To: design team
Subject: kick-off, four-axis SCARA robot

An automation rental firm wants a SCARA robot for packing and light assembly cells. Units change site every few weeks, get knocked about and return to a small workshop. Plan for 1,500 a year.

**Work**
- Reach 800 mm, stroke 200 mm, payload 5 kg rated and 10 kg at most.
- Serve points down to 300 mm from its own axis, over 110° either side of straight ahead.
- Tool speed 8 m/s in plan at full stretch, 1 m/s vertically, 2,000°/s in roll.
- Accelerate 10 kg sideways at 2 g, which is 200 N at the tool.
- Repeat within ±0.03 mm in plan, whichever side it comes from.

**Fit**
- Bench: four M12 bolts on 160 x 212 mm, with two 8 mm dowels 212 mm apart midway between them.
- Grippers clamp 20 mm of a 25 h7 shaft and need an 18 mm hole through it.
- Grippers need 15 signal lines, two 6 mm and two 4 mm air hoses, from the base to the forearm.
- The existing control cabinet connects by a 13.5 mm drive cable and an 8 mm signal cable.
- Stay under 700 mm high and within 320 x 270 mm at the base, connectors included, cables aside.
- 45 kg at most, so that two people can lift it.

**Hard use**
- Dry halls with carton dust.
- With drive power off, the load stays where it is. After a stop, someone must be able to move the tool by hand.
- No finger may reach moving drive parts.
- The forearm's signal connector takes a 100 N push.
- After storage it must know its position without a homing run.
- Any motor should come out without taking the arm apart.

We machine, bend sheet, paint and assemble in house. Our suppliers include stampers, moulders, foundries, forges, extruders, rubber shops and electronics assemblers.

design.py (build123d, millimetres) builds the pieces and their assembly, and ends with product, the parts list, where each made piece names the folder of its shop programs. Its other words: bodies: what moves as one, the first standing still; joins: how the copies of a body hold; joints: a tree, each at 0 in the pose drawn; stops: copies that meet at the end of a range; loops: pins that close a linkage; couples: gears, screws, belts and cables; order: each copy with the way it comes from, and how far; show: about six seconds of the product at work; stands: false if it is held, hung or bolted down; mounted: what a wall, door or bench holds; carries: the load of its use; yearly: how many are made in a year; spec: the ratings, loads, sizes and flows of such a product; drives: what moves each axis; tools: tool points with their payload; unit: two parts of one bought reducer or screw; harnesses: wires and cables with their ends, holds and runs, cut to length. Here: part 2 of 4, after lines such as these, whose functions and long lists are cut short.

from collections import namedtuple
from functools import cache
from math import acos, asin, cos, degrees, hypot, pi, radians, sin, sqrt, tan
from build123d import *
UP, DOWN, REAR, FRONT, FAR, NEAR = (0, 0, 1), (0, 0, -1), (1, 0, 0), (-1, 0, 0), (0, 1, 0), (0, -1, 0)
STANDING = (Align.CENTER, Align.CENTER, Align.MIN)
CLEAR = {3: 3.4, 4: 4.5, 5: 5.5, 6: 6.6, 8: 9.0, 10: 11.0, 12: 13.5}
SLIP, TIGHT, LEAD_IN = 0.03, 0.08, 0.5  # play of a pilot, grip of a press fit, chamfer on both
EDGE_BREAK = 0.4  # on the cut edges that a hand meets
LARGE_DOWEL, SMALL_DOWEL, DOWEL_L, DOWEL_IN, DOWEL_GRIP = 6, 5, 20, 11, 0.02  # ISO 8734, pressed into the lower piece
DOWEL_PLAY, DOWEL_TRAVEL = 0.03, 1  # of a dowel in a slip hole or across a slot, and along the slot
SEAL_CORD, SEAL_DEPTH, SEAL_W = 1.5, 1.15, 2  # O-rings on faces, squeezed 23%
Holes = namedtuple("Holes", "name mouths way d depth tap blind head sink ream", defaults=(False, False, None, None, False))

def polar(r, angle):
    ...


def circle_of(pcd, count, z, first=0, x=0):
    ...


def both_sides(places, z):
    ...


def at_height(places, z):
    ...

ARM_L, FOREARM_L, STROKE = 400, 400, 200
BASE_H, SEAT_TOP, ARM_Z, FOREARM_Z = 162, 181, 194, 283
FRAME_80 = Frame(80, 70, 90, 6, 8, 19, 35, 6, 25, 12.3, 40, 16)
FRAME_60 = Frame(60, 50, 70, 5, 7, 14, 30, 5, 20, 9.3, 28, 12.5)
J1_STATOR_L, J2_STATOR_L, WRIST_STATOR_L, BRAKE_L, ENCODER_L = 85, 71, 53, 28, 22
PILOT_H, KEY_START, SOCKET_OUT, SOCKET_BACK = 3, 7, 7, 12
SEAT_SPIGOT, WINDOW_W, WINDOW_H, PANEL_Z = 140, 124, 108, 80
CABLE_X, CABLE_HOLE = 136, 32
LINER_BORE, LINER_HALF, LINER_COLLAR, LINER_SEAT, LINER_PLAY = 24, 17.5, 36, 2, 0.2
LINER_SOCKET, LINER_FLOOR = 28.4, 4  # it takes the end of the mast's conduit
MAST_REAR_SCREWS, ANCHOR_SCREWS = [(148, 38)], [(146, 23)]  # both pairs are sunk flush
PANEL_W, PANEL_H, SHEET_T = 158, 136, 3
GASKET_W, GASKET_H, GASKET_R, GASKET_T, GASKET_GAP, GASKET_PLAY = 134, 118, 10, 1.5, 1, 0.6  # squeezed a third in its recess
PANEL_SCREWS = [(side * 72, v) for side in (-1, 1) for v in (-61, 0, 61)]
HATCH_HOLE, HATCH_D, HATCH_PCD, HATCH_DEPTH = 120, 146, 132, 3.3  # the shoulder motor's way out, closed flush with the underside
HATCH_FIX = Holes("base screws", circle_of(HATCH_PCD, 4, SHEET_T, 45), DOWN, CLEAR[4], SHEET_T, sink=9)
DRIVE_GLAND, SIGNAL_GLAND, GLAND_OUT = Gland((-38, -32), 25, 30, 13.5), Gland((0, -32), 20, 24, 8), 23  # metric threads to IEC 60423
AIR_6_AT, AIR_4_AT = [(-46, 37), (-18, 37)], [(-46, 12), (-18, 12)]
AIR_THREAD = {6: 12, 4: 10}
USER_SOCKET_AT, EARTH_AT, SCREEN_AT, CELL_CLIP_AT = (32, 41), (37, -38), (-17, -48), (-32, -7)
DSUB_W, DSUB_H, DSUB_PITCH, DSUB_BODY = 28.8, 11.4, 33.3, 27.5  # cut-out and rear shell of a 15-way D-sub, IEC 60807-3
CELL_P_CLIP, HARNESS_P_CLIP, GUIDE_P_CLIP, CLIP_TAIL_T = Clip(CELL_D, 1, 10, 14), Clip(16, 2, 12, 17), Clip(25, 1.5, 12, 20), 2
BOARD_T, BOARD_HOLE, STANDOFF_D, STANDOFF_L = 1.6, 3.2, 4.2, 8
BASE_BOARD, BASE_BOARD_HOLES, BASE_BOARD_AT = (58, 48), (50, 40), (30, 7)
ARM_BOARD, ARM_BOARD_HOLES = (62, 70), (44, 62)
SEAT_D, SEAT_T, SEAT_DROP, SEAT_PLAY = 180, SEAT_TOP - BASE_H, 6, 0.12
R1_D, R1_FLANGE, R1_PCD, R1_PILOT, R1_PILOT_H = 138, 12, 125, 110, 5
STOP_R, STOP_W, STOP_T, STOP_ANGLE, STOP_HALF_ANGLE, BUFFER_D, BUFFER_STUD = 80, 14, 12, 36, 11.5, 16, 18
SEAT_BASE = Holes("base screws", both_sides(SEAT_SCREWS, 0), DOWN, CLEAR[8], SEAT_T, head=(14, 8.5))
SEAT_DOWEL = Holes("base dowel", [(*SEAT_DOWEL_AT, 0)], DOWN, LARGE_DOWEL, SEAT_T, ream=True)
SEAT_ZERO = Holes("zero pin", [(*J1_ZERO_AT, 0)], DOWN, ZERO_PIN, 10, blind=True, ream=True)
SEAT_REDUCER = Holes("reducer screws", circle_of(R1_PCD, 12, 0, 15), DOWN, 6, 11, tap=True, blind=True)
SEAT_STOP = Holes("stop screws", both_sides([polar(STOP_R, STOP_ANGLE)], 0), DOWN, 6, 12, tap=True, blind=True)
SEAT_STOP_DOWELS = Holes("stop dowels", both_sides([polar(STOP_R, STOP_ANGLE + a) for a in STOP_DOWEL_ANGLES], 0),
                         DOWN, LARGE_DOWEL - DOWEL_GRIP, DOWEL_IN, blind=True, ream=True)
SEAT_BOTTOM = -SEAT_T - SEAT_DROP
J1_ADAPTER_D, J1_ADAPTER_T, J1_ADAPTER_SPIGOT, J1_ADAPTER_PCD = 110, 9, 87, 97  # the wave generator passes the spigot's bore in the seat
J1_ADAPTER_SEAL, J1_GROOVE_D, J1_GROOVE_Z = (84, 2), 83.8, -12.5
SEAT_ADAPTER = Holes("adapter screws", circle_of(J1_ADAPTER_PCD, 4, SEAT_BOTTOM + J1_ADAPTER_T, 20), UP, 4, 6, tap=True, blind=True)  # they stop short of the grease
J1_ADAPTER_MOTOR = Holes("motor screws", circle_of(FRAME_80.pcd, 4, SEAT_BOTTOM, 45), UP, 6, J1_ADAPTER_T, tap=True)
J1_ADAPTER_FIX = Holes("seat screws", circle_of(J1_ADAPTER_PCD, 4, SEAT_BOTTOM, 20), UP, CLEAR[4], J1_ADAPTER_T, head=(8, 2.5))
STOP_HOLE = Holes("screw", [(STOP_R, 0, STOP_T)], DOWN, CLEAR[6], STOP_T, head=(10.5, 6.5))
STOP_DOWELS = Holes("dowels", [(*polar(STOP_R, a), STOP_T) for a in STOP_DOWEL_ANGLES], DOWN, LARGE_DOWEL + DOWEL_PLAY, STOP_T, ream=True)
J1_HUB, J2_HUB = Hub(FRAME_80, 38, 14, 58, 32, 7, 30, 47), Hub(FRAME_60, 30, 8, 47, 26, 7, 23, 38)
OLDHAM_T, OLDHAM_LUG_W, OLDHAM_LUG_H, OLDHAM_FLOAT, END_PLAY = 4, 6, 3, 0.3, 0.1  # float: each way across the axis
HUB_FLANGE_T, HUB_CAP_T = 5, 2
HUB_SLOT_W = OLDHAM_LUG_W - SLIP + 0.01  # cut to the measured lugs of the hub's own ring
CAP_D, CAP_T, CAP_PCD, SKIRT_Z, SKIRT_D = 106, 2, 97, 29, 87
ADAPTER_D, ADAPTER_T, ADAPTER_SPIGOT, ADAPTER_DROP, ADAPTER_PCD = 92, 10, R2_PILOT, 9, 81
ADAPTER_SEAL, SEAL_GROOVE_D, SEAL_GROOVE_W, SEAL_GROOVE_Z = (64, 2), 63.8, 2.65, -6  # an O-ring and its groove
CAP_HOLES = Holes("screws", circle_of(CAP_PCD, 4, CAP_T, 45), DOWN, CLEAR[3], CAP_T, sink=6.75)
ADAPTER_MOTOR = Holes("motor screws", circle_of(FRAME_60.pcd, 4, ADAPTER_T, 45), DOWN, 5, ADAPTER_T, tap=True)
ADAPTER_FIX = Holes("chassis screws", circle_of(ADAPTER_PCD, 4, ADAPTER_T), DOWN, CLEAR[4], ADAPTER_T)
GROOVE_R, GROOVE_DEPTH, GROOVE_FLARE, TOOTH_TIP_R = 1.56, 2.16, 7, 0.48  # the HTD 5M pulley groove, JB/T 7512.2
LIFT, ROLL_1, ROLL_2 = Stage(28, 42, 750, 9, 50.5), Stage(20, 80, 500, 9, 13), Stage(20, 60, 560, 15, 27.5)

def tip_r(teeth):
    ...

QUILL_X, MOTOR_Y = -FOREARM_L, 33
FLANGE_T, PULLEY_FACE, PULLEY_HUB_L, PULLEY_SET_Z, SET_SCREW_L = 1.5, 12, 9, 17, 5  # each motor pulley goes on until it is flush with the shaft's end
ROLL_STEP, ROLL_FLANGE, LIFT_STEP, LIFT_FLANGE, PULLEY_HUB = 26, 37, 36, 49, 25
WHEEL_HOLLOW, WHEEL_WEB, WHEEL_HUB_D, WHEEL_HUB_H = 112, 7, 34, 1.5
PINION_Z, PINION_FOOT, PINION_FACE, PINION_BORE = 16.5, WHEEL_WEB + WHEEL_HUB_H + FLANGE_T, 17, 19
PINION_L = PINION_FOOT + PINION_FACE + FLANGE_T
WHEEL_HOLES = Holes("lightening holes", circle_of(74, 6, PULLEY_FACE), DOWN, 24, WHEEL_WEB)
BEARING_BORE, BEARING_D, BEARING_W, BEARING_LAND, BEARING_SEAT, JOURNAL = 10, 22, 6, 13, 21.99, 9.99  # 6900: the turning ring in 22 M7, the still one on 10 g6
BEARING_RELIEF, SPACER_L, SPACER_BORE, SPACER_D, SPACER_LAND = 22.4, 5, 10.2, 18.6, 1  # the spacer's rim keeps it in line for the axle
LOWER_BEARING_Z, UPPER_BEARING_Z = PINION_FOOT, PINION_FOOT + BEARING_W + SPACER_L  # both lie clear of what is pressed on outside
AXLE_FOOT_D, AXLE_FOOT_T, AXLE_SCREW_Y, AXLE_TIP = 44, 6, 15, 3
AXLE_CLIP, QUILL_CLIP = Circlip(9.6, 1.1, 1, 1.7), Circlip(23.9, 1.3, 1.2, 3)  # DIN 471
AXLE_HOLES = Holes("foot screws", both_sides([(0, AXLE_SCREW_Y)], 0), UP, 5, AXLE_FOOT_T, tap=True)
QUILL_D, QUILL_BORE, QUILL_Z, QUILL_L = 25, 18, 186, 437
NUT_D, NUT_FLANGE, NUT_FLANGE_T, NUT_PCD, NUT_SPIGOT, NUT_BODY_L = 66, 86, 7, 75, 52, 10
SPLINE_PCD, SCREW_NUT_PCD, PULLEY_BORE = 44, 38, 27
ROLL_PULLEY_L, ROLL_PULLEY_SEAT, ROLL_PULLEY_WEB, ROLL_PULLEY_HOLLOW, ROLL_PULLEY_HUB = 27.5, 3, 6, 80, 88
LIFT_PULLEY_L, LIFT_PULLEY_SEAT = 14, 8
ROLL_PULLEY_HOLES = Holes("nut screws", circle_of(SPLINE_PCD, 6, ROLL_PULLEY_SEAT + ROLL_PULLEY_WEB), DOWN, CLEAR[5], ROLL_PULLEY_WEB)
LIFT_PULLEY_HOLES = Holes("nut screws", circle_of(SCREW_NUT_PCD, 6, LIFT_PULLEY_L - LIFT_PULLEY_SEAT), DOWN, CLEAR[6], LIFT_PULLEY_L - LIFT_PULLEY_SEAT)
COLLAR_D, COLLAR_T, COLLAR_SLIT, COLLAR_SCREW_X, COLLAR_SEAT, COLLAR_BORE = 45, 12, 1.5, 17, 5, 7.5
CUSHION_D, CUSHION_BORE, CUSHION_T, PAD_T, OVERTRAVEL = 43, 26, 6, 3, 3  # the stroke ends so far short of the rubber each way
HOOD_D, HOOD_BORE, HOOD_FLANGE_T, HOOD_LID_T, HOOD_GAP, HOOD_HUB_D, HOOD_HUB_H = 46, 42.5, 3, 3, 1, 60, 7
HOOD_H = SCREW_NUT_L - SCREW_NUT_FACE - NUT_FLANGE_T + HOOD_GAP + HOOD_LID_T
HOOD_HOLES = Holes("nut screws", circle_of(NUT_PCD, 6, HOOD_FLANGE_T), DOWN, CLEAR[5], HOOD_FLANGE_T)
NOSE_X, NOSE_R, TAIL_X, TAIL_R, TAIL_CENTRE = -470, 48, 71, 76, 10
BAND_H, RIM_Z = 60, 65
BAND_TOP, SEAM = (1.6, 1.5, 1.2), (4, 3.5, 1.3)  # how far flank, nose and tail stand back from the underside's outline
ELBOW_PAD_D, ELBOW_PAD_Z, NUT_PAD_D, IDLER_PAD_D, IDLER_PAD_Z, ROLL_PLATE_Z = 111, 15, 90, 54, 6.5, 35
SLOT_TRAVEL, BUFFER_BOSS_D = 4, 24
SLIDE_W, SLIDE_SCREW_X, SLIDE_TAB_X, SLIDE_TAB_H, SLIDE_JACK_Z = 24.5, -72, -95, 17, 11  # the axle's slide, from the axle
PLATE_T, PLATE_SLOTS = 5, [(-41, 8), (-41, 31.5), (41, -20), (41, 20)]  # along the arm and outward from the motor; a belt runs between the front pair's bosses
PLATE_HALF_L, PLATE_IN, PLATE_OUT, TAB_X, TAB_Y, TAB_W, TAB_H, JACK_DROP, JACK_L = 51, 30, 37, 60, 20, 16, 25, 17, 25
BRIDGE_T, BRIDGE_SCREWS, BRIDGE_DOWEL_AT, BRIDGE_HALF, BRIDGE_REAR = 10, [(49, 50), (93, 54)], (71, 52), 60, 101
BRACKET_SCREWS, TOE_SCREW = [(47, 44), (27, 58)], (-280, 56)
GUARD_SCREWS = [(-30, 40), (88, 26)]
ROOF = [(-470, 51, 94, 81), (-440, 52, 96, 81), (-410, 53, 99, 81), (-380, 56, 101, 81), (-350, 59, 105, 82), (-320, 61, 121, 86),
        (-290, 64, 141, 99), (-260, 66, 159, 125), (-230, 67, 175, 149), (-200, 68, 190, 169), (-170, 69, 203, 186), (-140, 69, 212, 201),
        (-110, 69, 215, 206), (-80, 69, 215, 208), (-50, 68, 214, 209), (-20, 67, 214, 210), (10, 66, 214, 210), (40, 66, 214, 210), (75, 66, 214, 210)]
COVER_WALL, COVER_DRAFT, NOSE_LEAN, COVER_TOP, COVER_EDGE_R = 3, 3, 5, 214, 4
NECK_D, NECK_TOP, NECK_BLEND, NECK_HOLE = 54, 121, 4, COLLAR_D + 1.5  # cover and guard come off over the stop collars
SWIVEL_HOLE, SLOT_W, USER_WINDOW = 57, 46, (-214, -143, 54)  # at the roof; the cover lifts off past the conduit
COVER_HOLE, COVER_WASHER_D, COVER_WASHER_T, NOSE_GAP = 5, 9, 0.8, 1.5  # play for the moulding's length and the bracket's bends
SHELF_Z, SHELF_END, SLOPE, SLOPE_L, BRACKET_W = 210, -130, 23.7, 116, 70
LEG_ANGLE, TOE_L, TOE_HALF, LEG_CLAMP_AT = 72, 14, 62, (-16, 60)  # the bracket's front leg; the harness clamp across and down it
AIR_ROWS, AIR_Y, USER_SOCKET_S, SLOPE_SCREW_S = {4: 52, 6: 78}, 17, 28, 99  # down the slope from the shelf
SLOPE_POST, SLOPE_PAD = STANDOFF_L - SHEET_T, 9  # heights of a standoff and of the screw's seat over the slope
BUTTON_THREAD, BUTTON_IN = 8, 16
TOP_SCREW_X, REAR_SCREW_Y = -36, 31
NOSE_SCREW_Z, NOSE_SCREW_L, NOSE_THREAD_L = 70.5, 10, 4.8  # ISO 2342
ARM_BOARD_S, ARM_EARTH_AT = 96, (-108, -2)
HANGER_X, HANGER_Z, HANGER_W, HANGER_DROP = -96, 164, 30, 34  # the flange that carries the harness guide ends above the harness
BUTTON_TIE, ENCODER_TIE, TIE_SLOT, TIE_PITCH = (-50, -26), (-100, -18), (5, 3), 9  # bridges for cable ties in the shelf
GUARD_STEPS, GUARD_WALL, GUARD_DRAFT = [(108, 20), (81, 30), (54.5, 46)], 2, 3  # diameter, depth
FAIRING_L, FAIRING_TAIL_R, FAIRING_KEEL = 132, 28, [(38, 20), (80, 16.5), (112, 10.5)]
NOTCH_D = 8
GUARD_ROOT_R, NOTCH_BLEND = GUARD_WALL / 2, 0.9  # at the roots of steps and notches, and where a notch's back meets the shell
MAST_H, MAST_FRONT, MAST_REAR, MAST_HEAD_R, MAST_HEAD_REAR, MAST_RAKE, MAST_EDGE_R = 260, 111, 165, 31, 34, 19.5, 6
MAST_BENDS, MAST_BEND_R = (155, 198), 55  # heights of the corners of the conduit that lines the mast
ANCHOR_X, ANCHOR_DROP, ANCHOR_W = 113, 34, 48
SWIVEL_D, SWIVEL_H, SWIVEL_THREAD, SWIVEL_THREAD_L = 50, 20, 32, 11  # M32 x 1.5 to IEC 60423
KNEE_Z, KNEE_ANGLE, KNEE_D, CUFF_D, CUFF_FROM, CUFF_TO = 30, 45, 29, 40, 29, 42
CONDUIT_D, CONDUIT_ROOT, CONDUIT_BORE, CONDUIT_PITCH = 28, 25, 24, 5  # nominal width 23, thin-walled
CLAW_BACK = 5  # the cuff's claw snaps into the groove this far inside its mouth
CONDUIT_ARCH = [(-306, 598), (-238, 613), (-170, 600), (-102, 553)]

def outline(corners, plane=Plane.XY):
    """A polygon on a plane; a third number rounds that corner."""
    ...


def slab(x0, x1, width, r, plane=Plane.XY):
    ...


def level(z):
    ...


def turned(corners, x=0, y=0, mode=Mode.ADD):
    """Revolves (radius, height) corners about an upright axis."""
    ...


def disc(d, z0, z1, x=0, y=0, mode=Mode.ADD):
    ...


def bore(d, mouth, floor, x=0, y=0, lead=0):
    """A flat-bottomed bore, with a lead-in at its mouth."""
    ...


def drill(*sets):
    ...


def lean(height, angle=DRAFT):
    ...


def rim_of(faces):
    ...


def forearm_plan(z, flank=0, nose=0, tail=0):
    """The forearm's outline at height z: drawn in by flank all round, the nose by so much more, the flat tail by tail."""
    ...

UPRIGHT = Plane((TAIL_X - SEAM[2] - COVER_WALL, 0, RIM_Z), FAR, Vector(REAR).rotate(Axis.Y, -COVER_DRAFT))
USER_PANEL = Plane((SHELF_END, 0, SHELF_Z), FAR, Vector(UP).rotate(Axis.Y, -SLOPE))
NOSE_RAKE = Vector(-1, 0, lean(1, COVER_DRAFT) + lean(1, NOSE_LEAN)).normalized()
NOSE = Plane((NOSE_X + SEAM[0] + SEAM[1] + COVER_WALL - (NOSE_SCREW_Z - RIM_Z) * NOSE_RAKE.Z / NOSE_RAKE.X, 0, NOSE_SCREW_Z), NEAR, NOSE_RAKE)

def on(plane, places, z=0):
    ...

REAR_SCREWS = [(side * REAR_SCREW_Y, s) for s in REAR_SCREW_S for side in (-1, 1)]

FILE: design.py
COVER_REAR = Holes("rear screws", on(UPRIGHT, REAR_SCREWS, COVER_WALL), tuple(-UPRIGHT.z_dir), COVER_HOLE, COVER_WALL + 0.1)
COVER_SLOPE = Holes("slope screw", on(USER_PANEL, [(0, SLOPE_SCREW_S)], SLOPE_PAD), tuple(-USER_PANEL.z_dir), COVER_HOLE, SLOPE_PAD - SLOPE_POST + 0.1)
COVER_NOSE = Holes("nose screw", on(NOSE, [(0, 0)], -COVER_WALL * NOSE_RAKE.X), tuple(-NOSE.z_dir), CLEAR[4], COVER_WALL + 0.1)


def roof_section(k, wall):
    """A row of the roof: flat along the crown, rolling over toward the shoulders."""
    x, half, crown, shoulder = ROOF[k]
    before, after = ROOF[max(k - 1, 0)], ROOF[min(k + 1, len(ROOF) - 1)]
    rise, edge_rise = ((after[i] - before[i]) / (after[0] - before[0]) for i in (2, 3))
    crown, shoulder = crown - wall * hypot(1, rise), shoulder - wall * hypot(1, edge_rise, 3.7 * (crown - shoulder) / half)
    reach = 1.2 * half
    drop = (crown - shoulder) * 1.2 ** 4
    with BuildSketch(Plane.YZ.offset(x)) as section:
        with BuildLine():
            Bezier(*[(reach * (i / 2 - 1), crown - drop * (-1) ** i) for i in range(5)])
            Polyline((reach, crown - drop), (reach, 0), (-reach, 0), (-reach, crown - drop))
        make_face()
    return section.sketch.face()


@cache
def cover_body(wall):
    """The cover as one solid, or with wall the room inside it."""
    def plan(z):
        step = lean(z - RIM_Z, COVER_DRAFT) + wall
        return forearm_plan(z, SEAM[0] + step, SEAM[1] + lean(z - RIM_Z, NOSE_LEAN), SEAM[2] + step)

    with BuildPart() as body:
        loft([plan(RIM_Z - wall), plan(COVER_TOP + 6)])
        fillet(body.faces().sort_by(Axis.X)[-1].edges().sort_by(Axis.Z)[1:3], COVER_EDGE_R + 1 - wall)
        loft([roof_section(k, wall) for k in range(len(ROOF))], mode=Mode.INTERSECT)
        fillet(body.faces().sort_by(SortBy.AREA)[-2:].sort_by(Axis.Z)[-1].edges(), COVER_EDGE_R - wall)
        r = NECK_D / 2 - wall
        turned([(0, RIM_Z + 20), (r + 1.5, RIM_Z + 20), (r, NECK_TOP - wall, 1), (0, NECK_TOP - wall)], QUILL_X)
        fillet([edge for face in body.faces() for root in face.inner_wires() for edge in root.edges()], NECK_BLEND + wall)
    return body.part


@cache
def cover_pads():
    """The frame round the user window and the seats of two screws."""
    x0, x1, width = USER_WINDOW
    with BuildPart() as frame:
        extrude(slab(x0 - 2.5, x1 + 2.5, width + 5, 7, level(RIM_Z + 100)), 60, taper=-1)
        split(bisect_by=USER_PANEL.offset(0.3))
        add(cover_body(COVER_WALL / 2), mode=Mode.INTERSECT)
    x, _, z = on(USER_PANEL, [(0, SLOPE_SCREW_S)], SLOPE_POST / 2)[0]
    with BuildPart() as hollow:  # the slope's boss stands on the bracket, round a standoff that limits its squeeze
        turned([(0, z - 15), (4.1, z - 15), (3.5, z + 15), (0, z + 15)], x)
        split(bisect_by=USER_PANEL.offset(SLOPE_POST), keep=Keep.BOTTOM)
    with BuildPart() as pads:
        turned([(0, z - 15), (5.2, z - 15), (5.8, z + 15), (0, z + 15)], x)
        add(hollow.part, mode=Mode.SUBTRACT)
        split(bisect_by=USER_PANEL)
        split(bisect_by=USER_PANEL.offset(SLOPE_PAD), keep=Keep.BOTTOM)
        turned([(0, SHELF_Z), (4.8, SHELF_Z), (5, COVER_TOP - 1), (4.8, COVER_TOP + 0.5), (0, COVER_TOP + 0.5)], TOP_SCREW_X)
        add(frame.part)
    return pads.part


@cache
def cover_openings():
    x0, x1, width = USER_WINDOW
    rise = COVER_TOP - RIM_Z + 10
    with BuildPart() as openings:
        with BuildSketch(level(RIM_Z - 5)):
            with Locations((TAIL_X, 0)):
                Rectangle(2 * TAIL_X, SLOT_W + 2 * lean(rise - 5, 0.6))
        extrude(amount=rise, taper=0.6)
        turned([(0, SHELF_Z - 1), (SWIVEL_HOLE / 2 + 0.2, SHELF_Z - 1), (SWIVEL_HOLE / 2, COVER_TOP + 1), (0, COVER_TOP + 1)])
        extrude(slab(x0 - 0.5, x1 + 0.5, width + 1, 5, level(RIM_Z + 100)), 60, taper=1)
        turned([(0, NECK_TOP - 5), (NECK_HOLE / 2 + 0.2, NECK_TOP - 5), (NECK_HOLE / 2, NECK_TOP + 1), (0, NECK_TOP + 1)], QUILL_X)
    return openings.part


COVER_CROWN = Holes("top screw", [(TOP_SCREW_X, 0, COVER_TOP + 0.5)], DOWN, COVER_HOLE, COVER_TOP - SHELF_Z + 0.6)


def make_cover():
    with BuildPart() as cover:
        add(cover_body(0))
        add(cover_body(COVER_WALL), mode=Mode.SUBTRACT)
        add(cover_pads())
        add(cover_openings(), mode=Mode.SUBTRACT)
        drill(COVER_REAR, COVER_SLOPE, COVER_NOSE, COVER_CROWN)
    return cover.part


def two_circles(r0, r1, span, plane=Plane.XY):
    """The outline round a circle at the origin and another one span along x."""
    angle = degrees(acos((r0 - r1) / span))
    (ax, ay), (bx, by) = polar(r0, angle), polar(r1, angle)
    with BuildSketch(plane) as sketch:
        with BuildLine():
            ThreePointArc((ax, ay), (-r0, 0), (ax, -ay))
            Line((ax, -ay), (span + bx, -by))
            ThreePointArc((span + bx, -by), (span + r1, 0), (span + bx, by))
            Line((span + bx, by), (ax, ay))
        make_face()
    return sketch.sketch.face()


@cache
def guard_body(wall):
    """The guard as one solid, or with wall the room inside it; it is drawn mouth down."""
    (d, depth), *steps = GUARD_STEPS
    with BuildPart() as body:
        with BuildSketch(Plane.XZ):
            with BuildLine():
                keel = Spline(*[(x, z - wall) for x, z in FAIRING_KEEL], (FAIRING_L + 2, 2.5 - 1.2 * wall), tangents=[(1, 0), (1, -0.55)])
                Polyline(keel @ 1, (FAIRING_L + 2, -5), (-d, -5), (-d, depth - wall), keel @ 0)
            make_face()
        extrude(amount=d, both=True)
        extrude(two_circles(d / 2 - wall, FAIRING_TAIL_R - wall, FAIRING_L - FAIRING_TAIL_R, level(-wall)), 2 * depth, taper=GUARD_DRAFT, mode=Mode.INTERSECT)
        fillet(rim_of([f for f in body.faces() if f.normal_at().Z > 0.5]), 3 - wall)
        for step_d, step_depth in steps:
            r = step_d / 2 - wall
            turned([(0, depth - 5), (r + 0.2, depth - 5), (r - 0.7, step_depth - wall, GUARD_ROOT_R + GUARD_WALL - wall), (0, step_depth - wall)])
            fillet(body.edges(Select.NEW), GUARD_ROOT_R + wall)
        for x, y, _ in both_sides(GUARD_SCREWS, 0):  # notches for the screw heads
            outward = Vector(min(x, 0), y).normalized()
            with BuildPart(mode=Mode.SUBTRACT) as notch:
                with BuildSketch(Plane(Vector(x, y, GUARD_WALL - 2.5 * wall) + outward * 6, outward, UP)):
                    SlotCenterToCenter(12, NOTCH_D + 1.8 * wall)
                extrude(amount=depth + 3, taper=-1.5)
                fillet(notch.faces().sort_by(Axis.Z)[0].edges(), GUARD_ROOT_R)
            if wall:
                fillet(body.edges(Select.NEW).filter_by_position(Axis.Z, 0, depth), NOTCH_BLEND)
    return body.part


@cache
def guard_openings():
    with BuildPart() as openings:
        disc(NECK_HOLE, GUARD_STEPS[-1][1], GUARD_STEPS[-1][1] - 2 * GUARD_WALL)
        for x, y, _ in both_sides(GUARD_SCREWS, 0):
            disc(CLEAR[3], -1, GUARD_WALL, x, y)
    return openings.part


def make_guard():
    with BuildPart() as guard:
        add(guard_body(0))
        add(guard_body(GUARD_WALL), mode=Mode.SUBTRACT)
        add(guard_openings(), mode=Mode.SUBTRACT)
    return guard.part


# ================================================================ Conduit and swivels (bought)
def knee_plane(s):
    """Square to the swivel's slanted leg, s from the corner of its bend."""
    way = Vector(UP).rotate(Axis.Y, KNEE_ANGLE)
    return Plane(Vector(0, 0, KNEE_Z) + way * s, FAR, way)


MAST_SWIVEL = Pos(0, 0, BASE_H + MAST_H) * Rot(0, 0, 180)
FOREARM_SWIVEL = Pos(-ARM_L, 0, FOREARM_Z + SHELF_Z)


def make_swivel_base():
    r = SWIVEL_D / 2
    with BuildPart() as base:
        turned([(13, -SWIVEL_THREAD_L, 1), (SWIVEL_THREAD / 2, -SWIVEL_THREAD_L), (SWIVEL_THREAD / 2, 0), (r + 0.8, 0), (r + 0.8, 4), (r, 5), (r, SWIVEL_H, 1),
                (17.55, SWIVEL_H), (17.55, 14), (20.05, 14), (20.05, 6), (13, 6)])
    return base.part


def make_swivel_elbow():
    with BuildPart() as elbow:
        knee = Plane((1.5, 0, KNEE_Z - 0.5), FAR, Vector(UP).rotate(Axis.Y, KNEE_ANGLE / 2))
        stations = [Plane((0, 0, SWIVEL_H), FAR, UP), knee, knee_plane(9), knee_plane(19), knee_plane(CUFF_FROM)]
        for sizes, mode in (((35, 33, 31, KNEE_D, KNEE_D), Mode.ADD), ((26, 27, 26, 24, CONDUIT_BORE), Mode.SUBTRACT)):
            loft([Face(Wire.make_circle(d / 2, station)) for d, station in zip(sizes, stations)], mode=mode)
        turned([(13, 6.03), (20, 6.03), (20, 13.97), (17.5, 13.97), (17.5, SWIVEL_H), (13, SWIVEL_H)])
        with BuildSketch(knee_plane(CUFF_FROM)):
            Circle(CUFF_D / 2)
            Circle(CONDUIT_D / 2, mode=Mode.SUBTRACT)
        extrude(amount=CUFF_TO - CUFF_FROM)
        claw, r = knee_plane(CUFF_TO - CLAW_BACK), CONDUIT_D / 2
        revolve(outline([(r + 1, -0.8), (r - 0.7, -0.8), (r, 1.4), (r + 1, 1.4)], Plane(claw.origin, claw.x_dir, -claw.y_dir)), Axis(claw.origin, claw.z_dir))
    return elbow.part


def conduit_path():
    """The conduit's centre line between the mouths of the two cuffs."""
    start, end = (Plane(place * knee_plane(CUFF_TO).location) for place in (FOREARM_SWIVEL, MAST_SWIVEL))
    return Edge.make_spline([start.origin, *[Vector(x, 0, z) for x, z in CONDUIT_ARCH], end.origin], [start.z_dir, -end.z_dir])


def make_conduit():
    path = conduit_path().moved(Pos(-MAST_SWIVEL.position))
    ribs, cuff = round(path.length / CONDUIT_PITCH), CUFF_TO - CUFF_FROM

    def ring(t, d, past=0):
        return Face(Wire.make_circle(d / 2, Plane(path @ t + (path % t) * past, FAR, path % t)))

    wave = [(0.2, CONDUIT_D), (0.5, CONDUIT_ROOT), (0.8, CONDUIT_D)]
    end = [(CLAW_BACK + (t - 0.5) * CONDUIT_PITCH, d) for t, d in wave] + [(cuff, CONDUIT_D)]
    with BuildPart() as conduit:
        loft([*[ring(0, d, -s) for s, d in reversed(end)], *[ring((k + t) / ribs, d) for k in range(ribs) for t, d in wave],
              *[ring(1, d, s) for s, d in end]], ruled=True, clean=False)
        loft([ring(0, CONDUIT_BORE, -cuff - 1), *[ring(k / 30, CONDUIT_BORE) for k in range(31)], ring(1, CONDUIT_BORE, cuff + 1)], ruled=True, clean=False, mode=Mode.SUBTRACT)
    return conduit.part


def make_mast_conduit():
    """A second length of the conduit keeps the harness off the mast's cored walls and on its bend radius; its ribs are left undrawn"""
    with BuildPart() as conduit:
        with BuildLine(Plane.XZ):
            FilletPolyline((CABLE_X, LINER_FLOOR), (CABLE_X, MAST_BENDS[0]), (0, MAST_BENDS[1]), (0, MAST_H - SWIVEL_THREAD_L), radius=MAST_BEND_R)
        with BuildSketch(Plane((CABLE_X, 0, LINER_FLOOR))):
            Circle(CONDUIT_D / 2)
            Circle(CONDUIT_BORE / 2, mode=Mode.SUBTRACT)
        sweep()
    return conduit.part


# ================================================================ Shoulder and elbow: made pieces
def motor_seat(frame, mouth, floor):
    """H7 for a motor's pilot, with a recess at its mouth for the O-ring under the motor's flange."""
    step = mouth + (SEAL_DEPTH if floor > mouth else -SEAL_DEPTH)
    bore(frame.pilot + 2 * SEAL_W, mouth, step)
    bore(frame.pilot, step, floor, lead=0.3)


def make_reducer_seat():
    r, spigot, bottom = SEAT_D / 2, (SEAT_SPIGOT - SEAT_PLAY) / 2, -SEAT_T - SEAT_DROP
    with BuildPart() as seat:
        turned([(0, 0), (r - 1, 0), (r, -1), (r, EDGE_BREAK - SEAT_T), (r - EDGE_BREAK, -SEAT_T), (spigot, -SEAT_T),
                (spigot, bottom + LEAD_IN), (spigot - LEAD_IN, bottom), (0, bottom)])
        bore(R1_PILOT, 0, -R1_PILOT_H - 1, lead=LEAD_IN)
        bore(J1_ADAPTER_D + 1, bottom, bottom + J1_ADAPTER_T)
        bore(J1_ADAPTER_SPIGOT, bottom + J1_ADAPTER_T, 0, lead=2 * LEAD_IN)
        for x, y, _ in SEAT_BASE.mouths:
            bore(SEAT_BASE.head[0], 0, -1, x, y, EDGE_BREAK)
        drill(SEAT_BASE, SEAT_DOWEL, SEAT_REDUCER, SEAT_STOP, SEAT_STOP_DOWELS, SEAT_ZERO, SEAT_ADAPTER)
    return seat.part


def make_stop_block():
    with BuildPart() as block:
        with BuildSketch() as plan:
            Circle(STOP_R + STOP_W / 2)
            Circle(STOP_R - STOP_W / 2, mode=Mode.SUBTRACT)
            Polygon((0, 0), polar(2 * STOP_R, -STOP_HALF_ANGLE), polar(2 * STOP_R, STOP_HALF_ANGLE), align=None, mode=Mode.INTERSECT)
            fillet(plan.vertices(), 2)
        extrude(amount=STOP_T)
        drill(STOP_HOLE, STOP_DOWELS)
    return block.part


def keyed_bore(frame, z0, z1):
    """H7 on the motor's shaft, with a keyway to DIN 6885 toward +x."""
    bore(frame.shaft, z0, z1, lead=LEAD_IN)
    with Locations((frame.keyway / 2, 0, min(z0, z1))):
        Box(frame.keyway, frame.key + SLIP, abs(z1 - z0), align=STANDING, mode=Mode.SUBTRACT)


def set_screw_hole(outside, frame, z):
    return Holes("set screw", [(0, outside / 2, z)], NEAR, 4, (outside - frame.shaft) / 2 + 1, tap=True)


def hub_holes(hub):
    return Holes("cap screws", circle_of(hub.pcd, 4, hub.web, 45), DOWN, 3, 8, tap=True, blind=True)


def lug_root(hub):
    """The radius at which the Oldham ring's lugs begin."""
    return hub.boss / 2 + 0.5 + OLDHAM_LUG_W / 2


def oldham_slots(hub, z, angle, width=OLDHAM_LUG_W):
    """Two slots in line, in which a pair of the ring's lugs slides."""
    start, end = lug_root(hub), hub.flange / 2
    with BuildSketch(level(z)) as slots:
        with PolarLocations((start + end) / 2, 2, angle):
            SlotCenterToCenter(end - start, width)
    return slots.sketch


def wave_hub(hub):
    """z = 0 is the cam's face toward the motor."""
    r, face = hub.boss / 2, -OLDHAM_T
    back, end = face - HUB_FLANGE_T, face - HUB_FLANGE_T - hub.neck_l
    with BuildPart() as part:
        turned([(0, hub.web), (r - LEAD_IN, hub.web), (r, hub.web - LEAD_IN), (r, face), (hub.flange / 2, face), (hub.flange / 2, back), (hub.neck / 2, back), (hub.neck / 2, end), (0, end)])
        extrude(oldham_slots(hub, face, 0, HUB_SLOT_W), -HUB_FLANGE_T, mode=Mode.SUBTRACT)
        keyed_bore(hub.frame, end, hub.web)
        drill(hub_holes(hub))
    return part.part


def make_shoulder_hub():
    return wave_hub(J1_HUB)


def make_elbow_hub():
    return wave_hub(J2_HUB)


def hub_cap_holes(hub):
    return Holes("hub screws", circle_of(hub.pcd, 4, HUB_CAP_T, 45), DOWN, CLEAR[3], HUB_CAP_T)

def hub_cap(hub):
    """It is screwed to the hub and drawn onto the shaft's end, which sets the depth of the mesh; its rim takes the cam's thrust and leaves it free to float."""
    with BuildPart() as cap:
        disc(hub.cap, 0, HUB_CAP_T)
        bore(CLEAR[hub.frame.screw], HUB_CAP_T, 0)
        drill(hub_cap_holes(hub))
    return cap.part


def make_shoulder_hub_cap():
    return hub_cap(J1_HUB)


def make_elbow_hub_cap():
    return hub_cap(J2_HUB)


def make_motor_adapter():
    r, spigot, groove = ADAPTER_D / 2, (ADAPTER_SPIGOT - SLIP) / 2, SEAL_GROOVE_D / 2
    with BuildPart() as adapter:
        turned([(0, ADAPTER_T), (r - LEAD_IN, ADAPTER_T), (r, ADAPTER_T - LEAD_IN), (r, 0), (spigot, 0), (spigot, SEAL_GROOVE_Z + SEAL_GROOVE_W),
                (groove, SEAL_GROOVE_Z + SEAL_GROOVE_W), (groove, SEAL_GROOVE_Z), (spigot, SEAL_GROOVE_Z), (spigot, LEAD_IN - ADAPTER_DROP),
                (spigot - LEAD_IN, -ADAPTER_DROP), (0, -ADAPTER_DROP)])
        motor_seat(FRAME_60, ADAPTER_T, -ADAPTER_DROP)
        drill(ADAPTER_MOTOR, ADAPTER_FIX)
    return adapter.part


def make_shoulder_adapter():
    """Drawn in the seat's frame; the motor leaves downward on it, with the wave generator."""
    r, spigot, groove = J1_ADAPTER_D / 2, (J1_ADAPTER_SPIGOT - SLIP) / 2, J1_GROOVE_D / 2
    face, top = SEAT_BOTTOM + J1_ADAPTER_T, -R1_PILOT_H - 1
    with BuildPart() as adapter:
        turned([(0, SEAT_BOTTOM), (r - LEAD_IN, SEAT_BOTTOM), (r, SEAT_BOTTOM + LEAD_IN), (r, face), (spigot, face), (spigot, J1_GROOVE_Z),
                (groove, J1_GROOVE_Z), (groove, J1_GROOVE_Z + SEAL_GROOVE_W), (spigot, J1_GROOVE_Z + SEAL_GROOVE_W), (spigot, top - LEAD_IN),
                (spigot - LEAD_IN, top), (0, top)])
        motor_seat(FRAME_80, SEAT_BOTTOM, top)
        drill(J1_ADAPTER_MOTOR, J1_ADAPTER_FIX)
    return adapter.part


def make_motor_hatch():
    with BuildPart() as hatch:
        disc(HATCH_D, 0, SHEET_T)
        drill(HATCH_FIX)
    return hatch.part


def make_access_cap():
    with BuildPart() as cap:
        disc(CAP_D, 0, CAP_T)
        drill(CAP_HOLES)
    return cap.part


# ================================================================ Lift and roll: made pieces
def groove_centre(teeth):
    return tip_r(teeth) - GROOVE_DEPTH + GROOVE_R


def groove_side(teeth, clear=0):
    """One side of the groove on +x, so far clear of the metal: the foot and the head of the flank, the end of the tip's rounding, and its centre."""
    root, along, across = Vector(groove_centre(teeth), 0), Vector(polar(1, GROOVE_FLARE)), Vector(polar(1, 90 + GROOVE_FLARE))
    start = root + across * (GROOVE_R + TOOTH_TIP_R)
    flank = along * (sqrt((tip_r(teeth) - TOOTH_TIP_R) ** 2 - start.dot(across) ** 2) - start.dot(along))
    foot, centre = root + across * (GROOVE_R - clear), start + flank
    return foot, foot + flank, centre.normalized() * (tip_r(teeth) + clear), centre


def toothed(teeth, z):
    """A 5M pulley's section: round roots, flared flanks and rounded tips; a tooth stands on +x, over the keyway."""
    foot, head, tip, _ = groove_side(teeth)
    with BuildLine() as pitch:
        Line(foot, head)
        TangentArc(head, tip, tangent=head - foot)
        mirror(about=Plane.XZ)
        ThreePointArc(foot, (tip_r(teeth) - GROOVE_DEPTH, 0), (foot.X, -foot.Y))
        ThreePointArc(tip, polar(tip_r(teeth), 180 / teeth), Vector(tip.X, -tip.Y).rotate(Axis.Z, 360 / teeth))
    with BuildSketch() as section:
        make_face([edge.rotate(Axis.Z, (k + 0.5) * 360 / teeth) for k in range(teeth) for edge in pitch.edges()])
    face = section.sketch.face()
    return level(z) * (face if face.normal_at().Z > 0 else -face)


def motor_pulley(teeth, step):
    """Teeth from z = 0, a step for a flange on each side of them, and a hub toward the motor."""
    seat, end = (step + TIGHT) / 2, PULLEY_FACE + PULLEY_HUB_L
    with BuildPart() as pulley:
        extrude(toothed(teeth, 0), PULLEY_FACE)
        turned([(0, -FLANGE_T), (seat, -FLANGE_T), (seat, PULLEY_FACE + FLANGE_T), (PULLEY_HUB / 2, PULLEY_FACE + FLANGE_T), (PULLEY_HUB / 2, end), (0, end)])
        keyed_bore(FRAME_60, end, -FLANGE_T)
        drill(set_screw_hole(PULLEY_HUB, FRAME_60, PULLEY_SET_Z))
    return pulley.part


def make_lift_motor_pulley():
    return motor_pulley(LIFT.small, LIFT_STEP)


def make_roll_motor_pulley():
    return motor_pulley(ROLL_1.small, ROLL_STEP)


def ring(inside, outside, thickness):
    with BuildPart() as part:
        disc(outside, 0, thickness)
        bore(inside, 0, thickness)
    return part.part


def make_large_flange():
    return ring(LIFT_STEP, LIFT_FLANGE, FLANGE_T)


def make_small_flange():
    return ring(ROLL_STEP, ROLL_FLANGE, FLANGE_T)


def make_pinion_sleeve():
    """The hollow intermediate shaft of the roll drive; its foot is knurled for the large pulley."""
    with BuildPart() as pinion:
        extrude(toothed(ROLL_2.small, PINION_FOOT), PINION_FACE)
        disc(ROLL_STEP + TIGHT, 0, PINION_L)
        chamfer(pinion.edges().sort_by(Axis.Z)[0], 0.3)
        bore(PINION_BORE, 0, PINION_L)
        for end, mouth, floor in ((0, LOWER_BEARING_Z, LOWER_BEARING_Z + BEARING_W), (PINION_L, UPPER_BEARING_Z + BEARING_W, UPPER_BEARING_Z)):
            bore(BEARING_RELIEF, end, mouth)
            bore(BEARING_SEAT, mouth, floor, lead=(BEARING_RELIEF - BEARING_SEAT) / 2)
    return pinion.part


def make_intermediate_pulley():
    with BuildPart() as pulley:
        extrude(toothed(ROLL_1.large, 0), PULLEY_FACE)
        disc(WHEEL_HUB_D, PULLEY_FACE, PULLEY_FACE + WHEEL_HUB_H)  # it holds the second belt's lower flange clear of the web
        bore(WHEEL_HOLLOW, 0, PULLEY_FACE - WHEEL_WEB)
        bore(ROLL_STEP, PULLEY_FACE + WHEEL_HUB_H, 0, lead=LEAD_IN)
        drill(WHEEL_HOLES)
    return pulley.part


AXLE_SHOULDER, AXLE_GROOVE_Z = (PINION_Z - IDLER_PAD_Z - SHEET_T + z for z in (LOWER_BEARING_Z, UPPER_BEARING_Z + BEARING_W))


def make_intermediate_axle():
    r, top = JOURNAL / 2, AXLE_GROOVE_Z + AXLE_TIP
    with BuildPart() as axle:
        turned([(0, 0), (AXLE_FOOT_D / 2, 0), (AXLE_FOOT_D / 2, AXLE_FOOT_T), (BEARING_LAND / 2, AXLE_FOOT_T), (BEARING_LAND / 2, AXLE_SHOULDER), (r, AXLE_SHOULDER),
                (r, AXLE_GROOVE_Z), (AXLE_CLIP.groove / 2, AXLE_GROOVE_Z), (AXLE_CLIP.groove / 2, AXLE_GROOVE_Z + AXLE_CLIP.width), (r, AXLE_GROOVE_Z + AXLE_CLIP.width),
                (r, top - LEAD_IN), (r - LEAD_IN, top), (0, top)])
        drill(AXLE_HOLES)
    return axle.part


def make_bearing_spacer():
    with BuildPart() as spacer:
        disc(BEARING_LAND, 0, SPACER_L)
        disc(SPACER_D, SPACER_LAND, SPACER_L - SPACER_LAND)
        bore(SPACER_BORE, 0, SPACER_L)
    return spacer.part


SLIDE_JACK = Holes("tensioning screw", [(SLIDE_TAB_X, 0, SLIDE_JACK_Z)], FRONT, 4, SHEET_T, tap=True)


def slide_plan():
    with BuildSketch() as plan:
        Circle(AXLE_FOOT_D / 2)
        Rectangle(-SLIDE_TAB_X - SHEET_T, SLIDE_W, align=(Align.MAX, Align.CENTER))
        fillet(plan.vertices().group_by(Axis.X)[1], 6)
        with Locations(*AXLE_HOLES.mouths):
            Circle(CLEAR[5] / 2, mode=Mode.SUBTRACT)
        with Locations((SLIDE_SCREW_X, 0)):
            SlotCenterToCenter(SLOT_TRAVEL, CLEAR[4], mode=Mode.SUBTRACT)
    return plan.sketch


def make_axle_slide():
    """It carries the axle in a guide of the floor; the screw in its tab bears on a post and tensions the second roll belt."""
    with BuildPart() as slide:
        extrude(slide_plan(), SHEET_T)
        tab = turned_down(-SLIDE_TAB_X, SHEET_T, SLIDE_TAB_H, -SLIDE_TAB_X - 2 * SHEET_T)
        extrude(outline(tab, Plane((0, 0, SHEET_T), FRONT, NEAR)), SLIDE_W / 2, both=True)
        drill(SLIDE_JACK)
    return slide.part


def make_roll_pulley():
    with BuildPart() as pulley:
        extrude(toothed(ROLL_2.large, ROLL_PULLEY_L - PINION_FACE), PINION_FACE)
        disc(ROLL_PULLEY_HUB, 0, ROLL_PULLEY_L - PINION_FACE)
        bore(NUT_SPIGOT, 0, ROLL_PULLEY_SEAT, lead=LEAD_IN)  # 52 H7 on the nut's spigot
        bore(ROLL_PULLEY_HOLLOW, ROLL_PULLEY_L, ROLL_PULLEY_SEAT + ROLL_PULLEY_WEB)
        bore(PULLEY_BORE, 0, ROLL_PULLEY_L)
        drill(ROLL_PULLEY_HOLES)
    return pulley.part


def make_lift_pulley():
    with BuildPart() as pulley:
        extrude(toothed(LIFT.large, 0), LIFT_PULLEY_L)
        bore(NUT_SPIGOT, LIFT_PULLEY_L, LIFT_PULLEY_L - LIFT_PULLEY_SEAT, lead=LEAD_IN)
        bore(PULLEY_BORE, 0, LIFT_PULLEY_L)
        drill(LIFT_PULLEY_HOLES)
    return pulley.part


BRIDGE_NOSE = Plane(NOSE.origin - Vector(QUILL_X, 0, RIM_Z), NOSE.x_dir, NOSE.z_dir).offset(-NOSE_GAP)
BRIDGE_NUT = Holes("screw nut screws", circle_of(NUT_PCD, 6, BRIDGE_T), DOWN, 5, BRIDGE_T, tap=True)
BRIDGE_FIX = Holes("chassis screws", both_sides(BRIDGE_SCREWS, BRIDGE_T), DOWN, CLEAR[5], BRIDGE_T)
BRIDGE_HOLE_AT, BRIDGE_SLOT_AT = both_sides([BRIDGE_DOWEL_AT], BRIDGE_T)  # a hole and a slot that points at it put the two nuts in line
BRIDGE_DOWEL = Holes("dowel", [BRIDGE_HOLE_AT], DOWN, SMALL_DOWEL, BRIDGE_T, ream=True)
BRIDGE_COVER = Holes("cover screw", on(BRIDGE_NOSE, [(0, 0)]), tuple(-NOSE.z_dir), 4, NOSE_THREAD_L + 1.1, tap=True, blind=True)


def bridge_plan():
    half = [(-61, 6), (-28, 44, 25), (33, 53.5, 20), (BRIDGE_REAR, BRIDGE_HALF, 5), (BRIDGE_REAR, 44, 4), (54, 22, 12)]
    return outline(half + [(c[0], -c[1], *c[2:]) for c in reversed(half)])


def make_nut_bracket():
    with BuildPart() as bracket:
        extrude(bridge_plan(), BRIDGE_T)
        split(bisect_by=BRIDGE_NOSE, keep=Keep.BOTTOM)
        bore(NUT_D, BRIDGE_T, 0, lead=LEAD_IN)  # 66 H7 for the screw nut's bearing
        with BuildSketch(Plane(BRIDGE_SLOT_AT, FAR, UP)):
            SlotCenterToCenter(DOWEL_TRAVEL, SMALL_DOWEL + DOWEL_PLAY)
        extrude(amount=-BRIDGE_T, mode=Mode.SUBTRACT)
        drill(BRIDGE_NUT, BRIDGE_FIX, BRIDGE_DOWEL, BRIDGE_COVER)
    return bracket.part


PLATE_MOTOR = Holes("motor screws", circle_of(FRAME_60.pcd, 4, PLATE_T, 45), DOWN, 5, PLATE_T, tap=True)


def jack_hole(side):
    return Holes("tensioning screw", [(TAB_X + PLATE_T, side * TAB_Y, PLATE_T - JACK_DROP)], FRONT, 4, PLATE_T, tap=True)


def plate_plan():
    with BuildSketch() as plan:
        with Locations((0, (PLATE_OUT - PLATE_IN) / 2)):
            RectangleRounded(2 * PLATE_HALF_L, PLATE_IN + PLATE_OUT, 4)
        Circle(FRAME_60.pilot / 2 + 0.2, mode=Mode.SUBTRACT)
        with Locations(*PLATE_SLOTS):
            SlotCenterToCenter(SLOT_TRAVEL, CLEAR[4], mode=Mode.SUBTRACT)
    return plan.sketch


def turned_down(u, thickness, drop, start):
    """The section of a flange bent down from a sheet on z = 0, its inside at u, with a bend radius of one thickness."""
    return [(start, 0), (u, 0, thickness), (u, thickness - drop), (u + thickness, thickness - drop), (u + thickness, thickness, 2 * thickness), (start, thickness)]


def make_roll_motor_plate():
    with BuildPart() as plate:
        extrude(plate_plan(), PLATE_T)
        extrude(outline(turned_down(TAB_X, PLATE_T, TAB_H, PLATE_HALF_L), Plane.XZ.offset(-TAB_Y)), TAB_W / 2, both=True)
        drill(PLATE_MOTOR, jack_hole(1))
    return plate.part


def make_lift_motor_plate():
    with BuildPart() as plate:
        mirror(make_roll_motor_plate(), about=Plane.XZ)
    return plate.part


def make_stop_collar():
    r = COLLAR_D / 2
    with BuildPart() as collar:
        disc(COLLAR_D, 0, COLLAR_T)
        chamfer(collar.edges().filter_by(GeomType.CIRCLE), 1)
        bore(QUILL_D, COLLAR_T, 0, lead=LEAD_IN)
        with Locations((r, 0, 0)):
            Box(r, COLLAR_SLIT, COLLAR_T, align=STANDING, mode=Mode.SUBTRACT)
        with BuildSketch(Plane((r, COLLAR_SEAT, COLLAR_T / 2), REAR, FAR)):  # the notch for the screw's head
            SlotCenterToCenter(2 * (r - COLLAR_SCREW_X), COLLAR_BORE)
        extrude(amount=r, mode=Mode.SUBTRACT)
        drill(Holes("screw", [(COLLAR_SCREW_X, r, COLLAR_T / 2)], NEAR, CLEAR[4], r),
              Holes("thread", [(COLLAR_SCREW_X, 0, COLLAR_T / 2)], NEAR, 4, r, tap=True))
    return collar.part


def make_cushion():
    return ring(CUSHION_BORE, CUSHION_D, CUSHION_T)


def make_collar_pad():
    return ring(CUSHION_BORE, CUSHION_D, PAD_T)


def make_cushion_seat():
    with BuildPart() as hood:
        turned([(0, 0), (NUT_FLANGE / 2, 0), (NUT_FLANGE / 2, HOOD_FLANGE_T), (HOOD_HUB_D / 2, HOOD_FLANGE_T), (HOOD_HUB_D / 2, HOOD_HUB_H),
                (HOOD_D / 2, HOOD_HUB_H), (HOOD_D / 2, HOOD_H), (0, HOOD_H)])
        bore(NUT_SPIGOT + 2 * HOOD_GAP, 0, HOOD_GAP)
        bore(HOOD_BORE, HOOD_GAP, HOOD_H - HOOD_LID_T, lead=LEAD_IN)
        bore(PULLEY_BORE, 0, HOOD_H)
        drill(HOOD_HOLES)
    return hood.part


# ================================================================ Sheet metal and boards
def corners_of(size, centre=(0, 0)):
    return [(centre[0] + i * size[0] / 2, centre[1] + k * size[1] / 2) for i in (-1, 1) for k in (-1, 1)]


def beside(centre, pitch):
    return [(centre[0] + side * pitch / 2, centre[1]) for side in (-1, 1)]


CLIP_STUD_AT = (CELL_CLIP_AT[0], CELL_CLIP_AT[1] + CELL_P_CLIP.tail)
PANEL_FIX = Holes("base screws", at_height(PANEL_SCREWS, SHEET_T), DOWN, CLEAR[4], SHEET_T, sink=9)
PANEL_JACKS = Holes("jack screws", at_height(beside(USER_SOCKET_AT, DSUB_PITCH), SHEET_T), DOWN, 3, SHEET_T, tap=True)


def make_rear_panel():
    with BuildPart() as panel:
        with BuildSketch():
            RectangleRounded(PANEL_W, PANEL_H, 6)
            for places, d in (*(([g.at], g.thread + 0.4) for g in (DRIVE_GLAND, SIGNAL_GLAND)), (AIR_6_AT, AIR_THREAD[6] + 0.4), (AIR_4_AT, AIR_THREAD[4] + 0.4),
                              (corners_of(BASE_BOARD_HOLES, BASE_BOARD_AT), STANDOFF_D), ([EARTH_AT, CLIP_STUD_AT, SCREEN_AT], 4)):
                with Locations(*places):
                    Circle(d / 2, mode=Mode.SUBTRACT)
            with Locations(USER_SOCKET_AT):
                RectangleRounded(DSUB_W, DSUB_H, 2, mode=Mode.SUBTRACT)
        extrude(amount=SHEET_T)
        drill(PANEL_FIX, PANEL_JACKS)
    return panel.part


def make_panel_gasket():
    with BuildPart() as gasket:
        with BuildSketch():
            RectangleRounded(GASKET_W, GASKET_H, GASKET_R)
            RectangleRounded(WINDOW_W, WINDOW_H, 6, mode=Mode.SUBTRACT)
        extrude(amount=GASKET_T)
    return gasket.part


def make_cable_liner():
    """It lines the way through the deck, locates the mast and carries the conduit inside it; z = 0 is the deck."""
    inside, socket_r, r, collar = LINER_BORE / 2, LINER_SOCKET / 2, (CABLE_HOLE - LINER_PLAY) / 2, (LINER_COLLAR - LINER_PLAY) / 2
    with BuildPart() as liner:
        turned([(r, -LINER_SEAT), (collar, -LINER_SEAT), (collar, -LINER_PLAY), (r, -LINER_PLAY), (r, LINER_HALF - 0.3), (r - 0.3, LINER_HALF),
                (socket_r + LEAD_IN, LINER_HALF), (socket_r, LINER_HALF - 2), (socket_r, LINER_FLOOR), (inside, LINER_FLOOR),
                (inside, 5 - LINER_HALF), (inside + 2.5, -LINER_HALF), (r - 0.3, -LINER_HALF), (r, 0.3 - LINER_HALF)])
    return liner.part


def anchor_plan():
    """The fork that lies under the deck, round the cable hole."""
    x, y = ANCHOR_SCREWS[0]
    half = [(ANCHOR_X + SHEET_T, y + 7), (x + 6, y + 7, 3), (x + 6, y - 6, 2), (CABLE_X - CABLE_HOLE / 2, y - 6, 12)]
    with BuildSketch(Plane((-CABLE_X, 0, 0))) as fork:
        add(outline(half + [(c[0], -c[1], *c[2:]) for c in reversed(half)]))
    return fork.sketch


ANCHOR_TAP = Holes("clamp screw", [(ANCHOR_X - CABLE_X, HARNESS_P_CLIP.tail, -ANCHOR_DROP)], FRONT, 4, SHEET_T, tap=True)
ANCHOR_FIX = Holes("deck screws", both_sides([(x - CABLE_X, y) for x, y in ANCHOR_SCREWS], SHEET_T), DOWN, 4, SHEET_T, tap=True)


def anchor_leg(top):
    """The leg that hangs from it and carries the harness clamp: across, and up."""
    y = ANCHOR_SCREWS[0][1] + 7
    half = [(y, top), (y, -13, 2), (ANCHOR_W / 2, -20, 2), (ANCHOR_W / 2, -ANCHOR_DROP - 7, 4)]
    return half + [(-c[0], *c[1:]) for c in reversed(half)]


def make_cable_anchor():
    reach = CABLE_X - ANCHOR_X
    with BuildPart() as anchor:
        extrude(outline([(-u, *rest) for u, *rest in turned_down(reach, SHEET_T, 3 * SHEET_T, reach - SHEET_T - 1)], Plane.XZ), ANCHOR_SCREWS[0][1] + 7, both=True)
        extrude(anchor_plan(), SHEET_T)
        extrude(outline(anchor_leg(-SHEET_T), Plane.YZ.offset(-reach - SHEET_T)), SHEET_T)
        drill(ANCHOR_TAP, ANCHOR_FIX)
    return anchor.part


UPRIGHT_L = (SHELF_Z - RIM_Z) / cos(radians(COVER_DRAFT))
LEG = Plane(on(USER_PANEL, [(0, SLOPE_L)])[0], FAR, Vector(UP).rotate(Axis.Y, -LEG_ANGLE))
LEG_L, HANGER_Y = (LEG.origin.Z - RIM_Z - SHEET_T) / sin(radians(LEG_ANGLE)), BRACKET_W / 2 + SHEET_T + 1
HANGER_TAP = Holes("guide screw", [(HANGER_X, HANGER_Y, HANGER_Z + GUIDE_P_CLIP.tail)], FAR, 4, SHEET_T, tap=True)
LEG_SCREW_AT = (LEG_CLAMP_AT[0], LEG_CLAMP_AT[1] - HARNESS_P_CLIP.tail)
BRACKET_TAPS = [HANGER_TAP, Holes("rear cover screws", on(UPRIGHT, REAR_SCREWS), COVER_REAR.way, 3, SHEET_T, tap=True),
                Holes("top cover screw", [(TOP_SCREW_X, 0, SHELF_Z)], DOWN, 3, SHEET_T, tap=True),
                Holes("jack screws", on(USER_PANEL, beside((0, USER_SOCKET_S), DSUB_PITCH)), COVER_SLOPE.way, 3, SHEET_T, tap=True)]
BRACKET_HEEL = 58  # where the foot's ears leave the strip


def bracket_foot():
    half = [(BRACKET_HEEL, BRACKET_W / 2), (57, 45, 4), (33, 64, 5), (20, 64, 4), (20, 52, 4), (40, 33, 6)]
    with BuildSketch() as foot:
        add(outline(half + [(c[0], -c[1], *c[2:]) for c in reversed(half)]))
        with Locations(*both_sides(BRACKET_SCREWS, 0)):
            Circle(CLEAR[4] / 2 + 0.15, mode=Mode.SUBTRACT)
    return foot.sketch


def bracket_toe():
    with BuildSketch() as toe:
        with Locations((TOE_SCREW[0], 0)):
            RectangleRounded(TOE_L, 2 * TOE_HALF, 4)
        with Locations(*both_sides([TOE_SCREW], 0)):
            SlotCenterToCenter(2, CLEAR[4] + 0.3, mode=Mode.SUBTRACT)
    return toe.sketch


def bracket_cutouts():
    """What is cut out of the upright, the shelf, the slope and the leg, each in its own plane."""
    with BuildSketch() as upright:
        with Locations(*corners_of(ARM_BOARD_HOLES, (0, ARM_BOARD_S))):
            Circle(STANDOFF_D / 2)
    with BuildSketch() as shelf:
        Circle(SWIVEL_THREAD / 2 + 0.2)
        with Locations(ARM_EARTH_AT):
            Circle(2)
        with Locations(BUTTON_TIE, ENCODER_TIE), GridLocations(0, TIE_PITCH, 1, 2):
            SlotOverall(*TIE_SLOT)
    with BuildSketch() as slope:
        for hose, s in AIR_ROWS.items():
            with Locations(*beside((0, s), 2 * AIR_Y)):
                Circle(AIR_THREAD[hose] / 2 + 0.2)
        with Locations((0, AIR_ROWS[6])):
            Circle(BUTTON_THREAD / 2 + 0.2)
        with Locations((0, USER_SOCKET_S)):
            RectangleRounded(DSUB_W, DSUB_H, 2)
        with Locations((0, SLOPE_SCREW_S)):
            Circle(STANDOFF_D / 2)
    with BuildSketch() as leg:
        with Locations(LEG_SCREW_AT):
            Circle(CLEAR[4] / 2)
    return upright.sketch, shelf.sketch, slope.sketch, leg.sketch


def make_harness_bracket():
    with BuildPart() as bracket:
        with BuildSketch(Plane.XZ):
            with BuildLine():
                knees = [(BRACKET_HEEL, 0, RIM_Z), *on(UPRIGHT, [(0, 0), (0, UPRIGHT_L)]), USER_PANEL.origin, *on(LEG, [(0, 0), (0, LEG_L)]), (TOE_SCREW[0], 0, RIM_Z + SHEET_T)]
                FilletPolyline(*[(x, z) for x, _, z in knees], radius=4 * [2 * SHEET_T] + [SHEET_T])
                offset(amount=SHEET_T, side=Side.LEFT)
            make_face()
        extrude(amount=BRACKET_W / 2, both=True)
        for foot in (bracket_foot(), bracket_toe()):
            extrude(level(RIM_Z) * foot, SHEET_T)
        section = turned_down(HANGER_Y, SHEET_T, HANGER_DROP, BRACKET_W / 2)
        extrude(outline(section, Plane((HANGER_X, 0, SHELF_Z - SHEET_T), FAR, REAR)), HANGER_W / 2, both=True)
        for plane, cutout in zip((UPRIGHT, level(SHELF_Z), USER_PANEL, LEG), bracket_cutouts()):
            extrude(plane * cutout, -SHEET_T, mode=Mode.SUBTRACT)
        drill(*BRACKET_TAPS)
    return bracket.part


def bare_board(size, holes):
    with BuildPart() as board:
        with BuildSketch():
            Rectangle(*size)
            with Locations(*corners_of(holes)):
                Circle(BOARD_HOLE / 2, mode=Mode.SUBTRACT)
        extrude(amount=BOARD_T)
    return board.part


def make_battery_board():
    return bare_board(BASE_BOARD, BASE_BOARD_HOLES)


def make_forearm_board():
    return bare_board(ARM_BOARD, ARM_BOARD_HOLES)


# ================================================================ Bought units
def socket(frame, z, width, height):
    """A keyed socket on a motor's +x side."""
    with Locations((frame.side / 2 + SOCKET_OUT - 6, 0, z)):
        Box(12, width, height)


def motor_stator(frame, length):
    corner = frame.pcd / 2 / sqrt(2)
    with BuildPart() as stator:
        extrude(slab(-frame.side / 2, frame.side / 2, frame.side, 5), -length)
        with BuildSketch(level(-frame.flange)):
            with GridLocations(2 * corner + 10, 2 * corner + 10, 2, 2):
                RectangleRounded(2 * frame.screw + 10, 2 * frame.screw + 10, frame.screw)
        extrude(amount=-length, mode=Mode.SUBTRACT)
        disc(frame.pilot - SLIP, 0, PILOT_H)
        socket(frame, SOCKET_BACK - length, 14, 14)
        bore(frame.shaft + 0.1, PILOT_H, -length)
        bore(frame.rotor + 0.1, -2, 2 - length)
        bore(frame.rotor + 1, -12, 12 - length)
        drill(Holes("flange", circle_of(frame.pcd, 4, 0, 45), DOWN, CLEAR[frame.screw], frame.flange))
    return stator.part


def key_plane(frame):
    """The floor of the keyseat."""
    return Plane((frame.keyway - 0.3 - frame.key, 0, KEY_START + frame.key_l / 2), UP, REAR)


def shaft_end(frame):
    """The tapped centre hole, DIN 332 D."""
    return Holes("shaft end", [(0, 0, frame.shaft_l)], DOWN, frame.screw, frame.end_thread, tap=True, blind=True)


def motor_rotor(frame, length, brake=0):
    """Shaft, two bearings, magnets, the brake's disc if it has one, and the code disc."""
    with BuildPart() as rotor:
        disc(frame.shaft, frame.shaft_l, -length - brake - 8)
        chamfer(rotor.edges().sort_by(Axis.Z)[-1], LEAD_IN)
        for z0, z1 in ((-2.05, -10), (-14, 14 - length), (10 - length, 2.05 - length), (-length - brake - 8, -length - brake - 9)):
            disc(frame.rotor, z0, z1)
        if brake:
            disc(42, -length - 6, -length - 9)
        with BuildSketch(key_plane(frame)):
            SlotOverall(frame.key_l, frame.key)
        extrude(amount=frame.key, mode=Mode.SUBTRACT)
        drill(shaft_end(frame))
    return rotor.part


def motor_encoder(frame):
    with BuildPart() as encoder:
        turned([(0, 0), (frame.side / 2 - 3, 0), (frame.side / 2 - 3, -ENCODER_L, 3), (0, -ENCODER_L)])
        socket(frame, -ENCODER_L / 2, 14, 11)
        bore(frame.side - 12, 0, 8 - ENCODER_L)
    return encoder.part


def motor_brake():
    with BuildPart() as brake:
        disc(FRAME_60.side - 2, 0, -BRAKE_L)
        socket(FRAME_60, -BRAKE_L / 2, 10, 11)
        bore(FRAME_60.shaft + 2, 0, -BRAKE_L)
        bore(44, -5.9, -9.1)
    return brake.part


def parallel_key(frame):
    with BuildPart() as key:
        with BuildSketch():
            SlotOverall(frame.key_l, frame.key)
        extrude(amount=frame.key)
    return key.part


def wave_generator(d, thickness, hub):
    """The oval cam in its thin bearing is drawn round, at its mean size"""
    inside, web = hub.boss / 2 + OLDHAM_FLOAT, hub.web - END_PLAY
    with BuildPart() as cam:
        turned([(inside, 0), (d / 2, 0, 0.5), (d / 2, thickness, 0.5), (d / 2 - 9, thickness), (d / 2 - 9, web), (inside, web)])
        extrude(oldham_slots(hub, 0, 90), OLDHAM_LUG_H + 0.5, mode=Mode.SUBTRACT)
    return cam.part


def oldham_ring(hub):
    """It comes with the cam. Its lower lugs slide in the hub along x, its upper ones in the cam along y."""
    start, end = lug_root(hub) + OLDHAM_FLOAT, hub.flange / 2 - OLDHAM_FLOAT
    with BuildPart() as part:
        disc(hub.flange, 0, -OLDHAM_T)
        bore(hub.boss + 2 * OLDHAM_FLOAT, 0, -OLDHAM_T)
        for z, angle in ((-OLDHAM_T - OLDHAM_LUG_H, 0), (0, 90)):
            with Locations((0, 0, z)), PolarLocations((start + end) / 2, 2, angle):
                Box(end - start, OLDHAM_LUG_W - SLIP, OLDHAM_LUG_H, align=STANDING)
    return part.part


def raceway(r, z, size):
    """The vee of a crossed roller bearing, going up."""
    return [(r, z - size), (r + size, z), (r, z + size)]


R1_SEAL, R2_SEAL = 113, 88  # O-ring bores
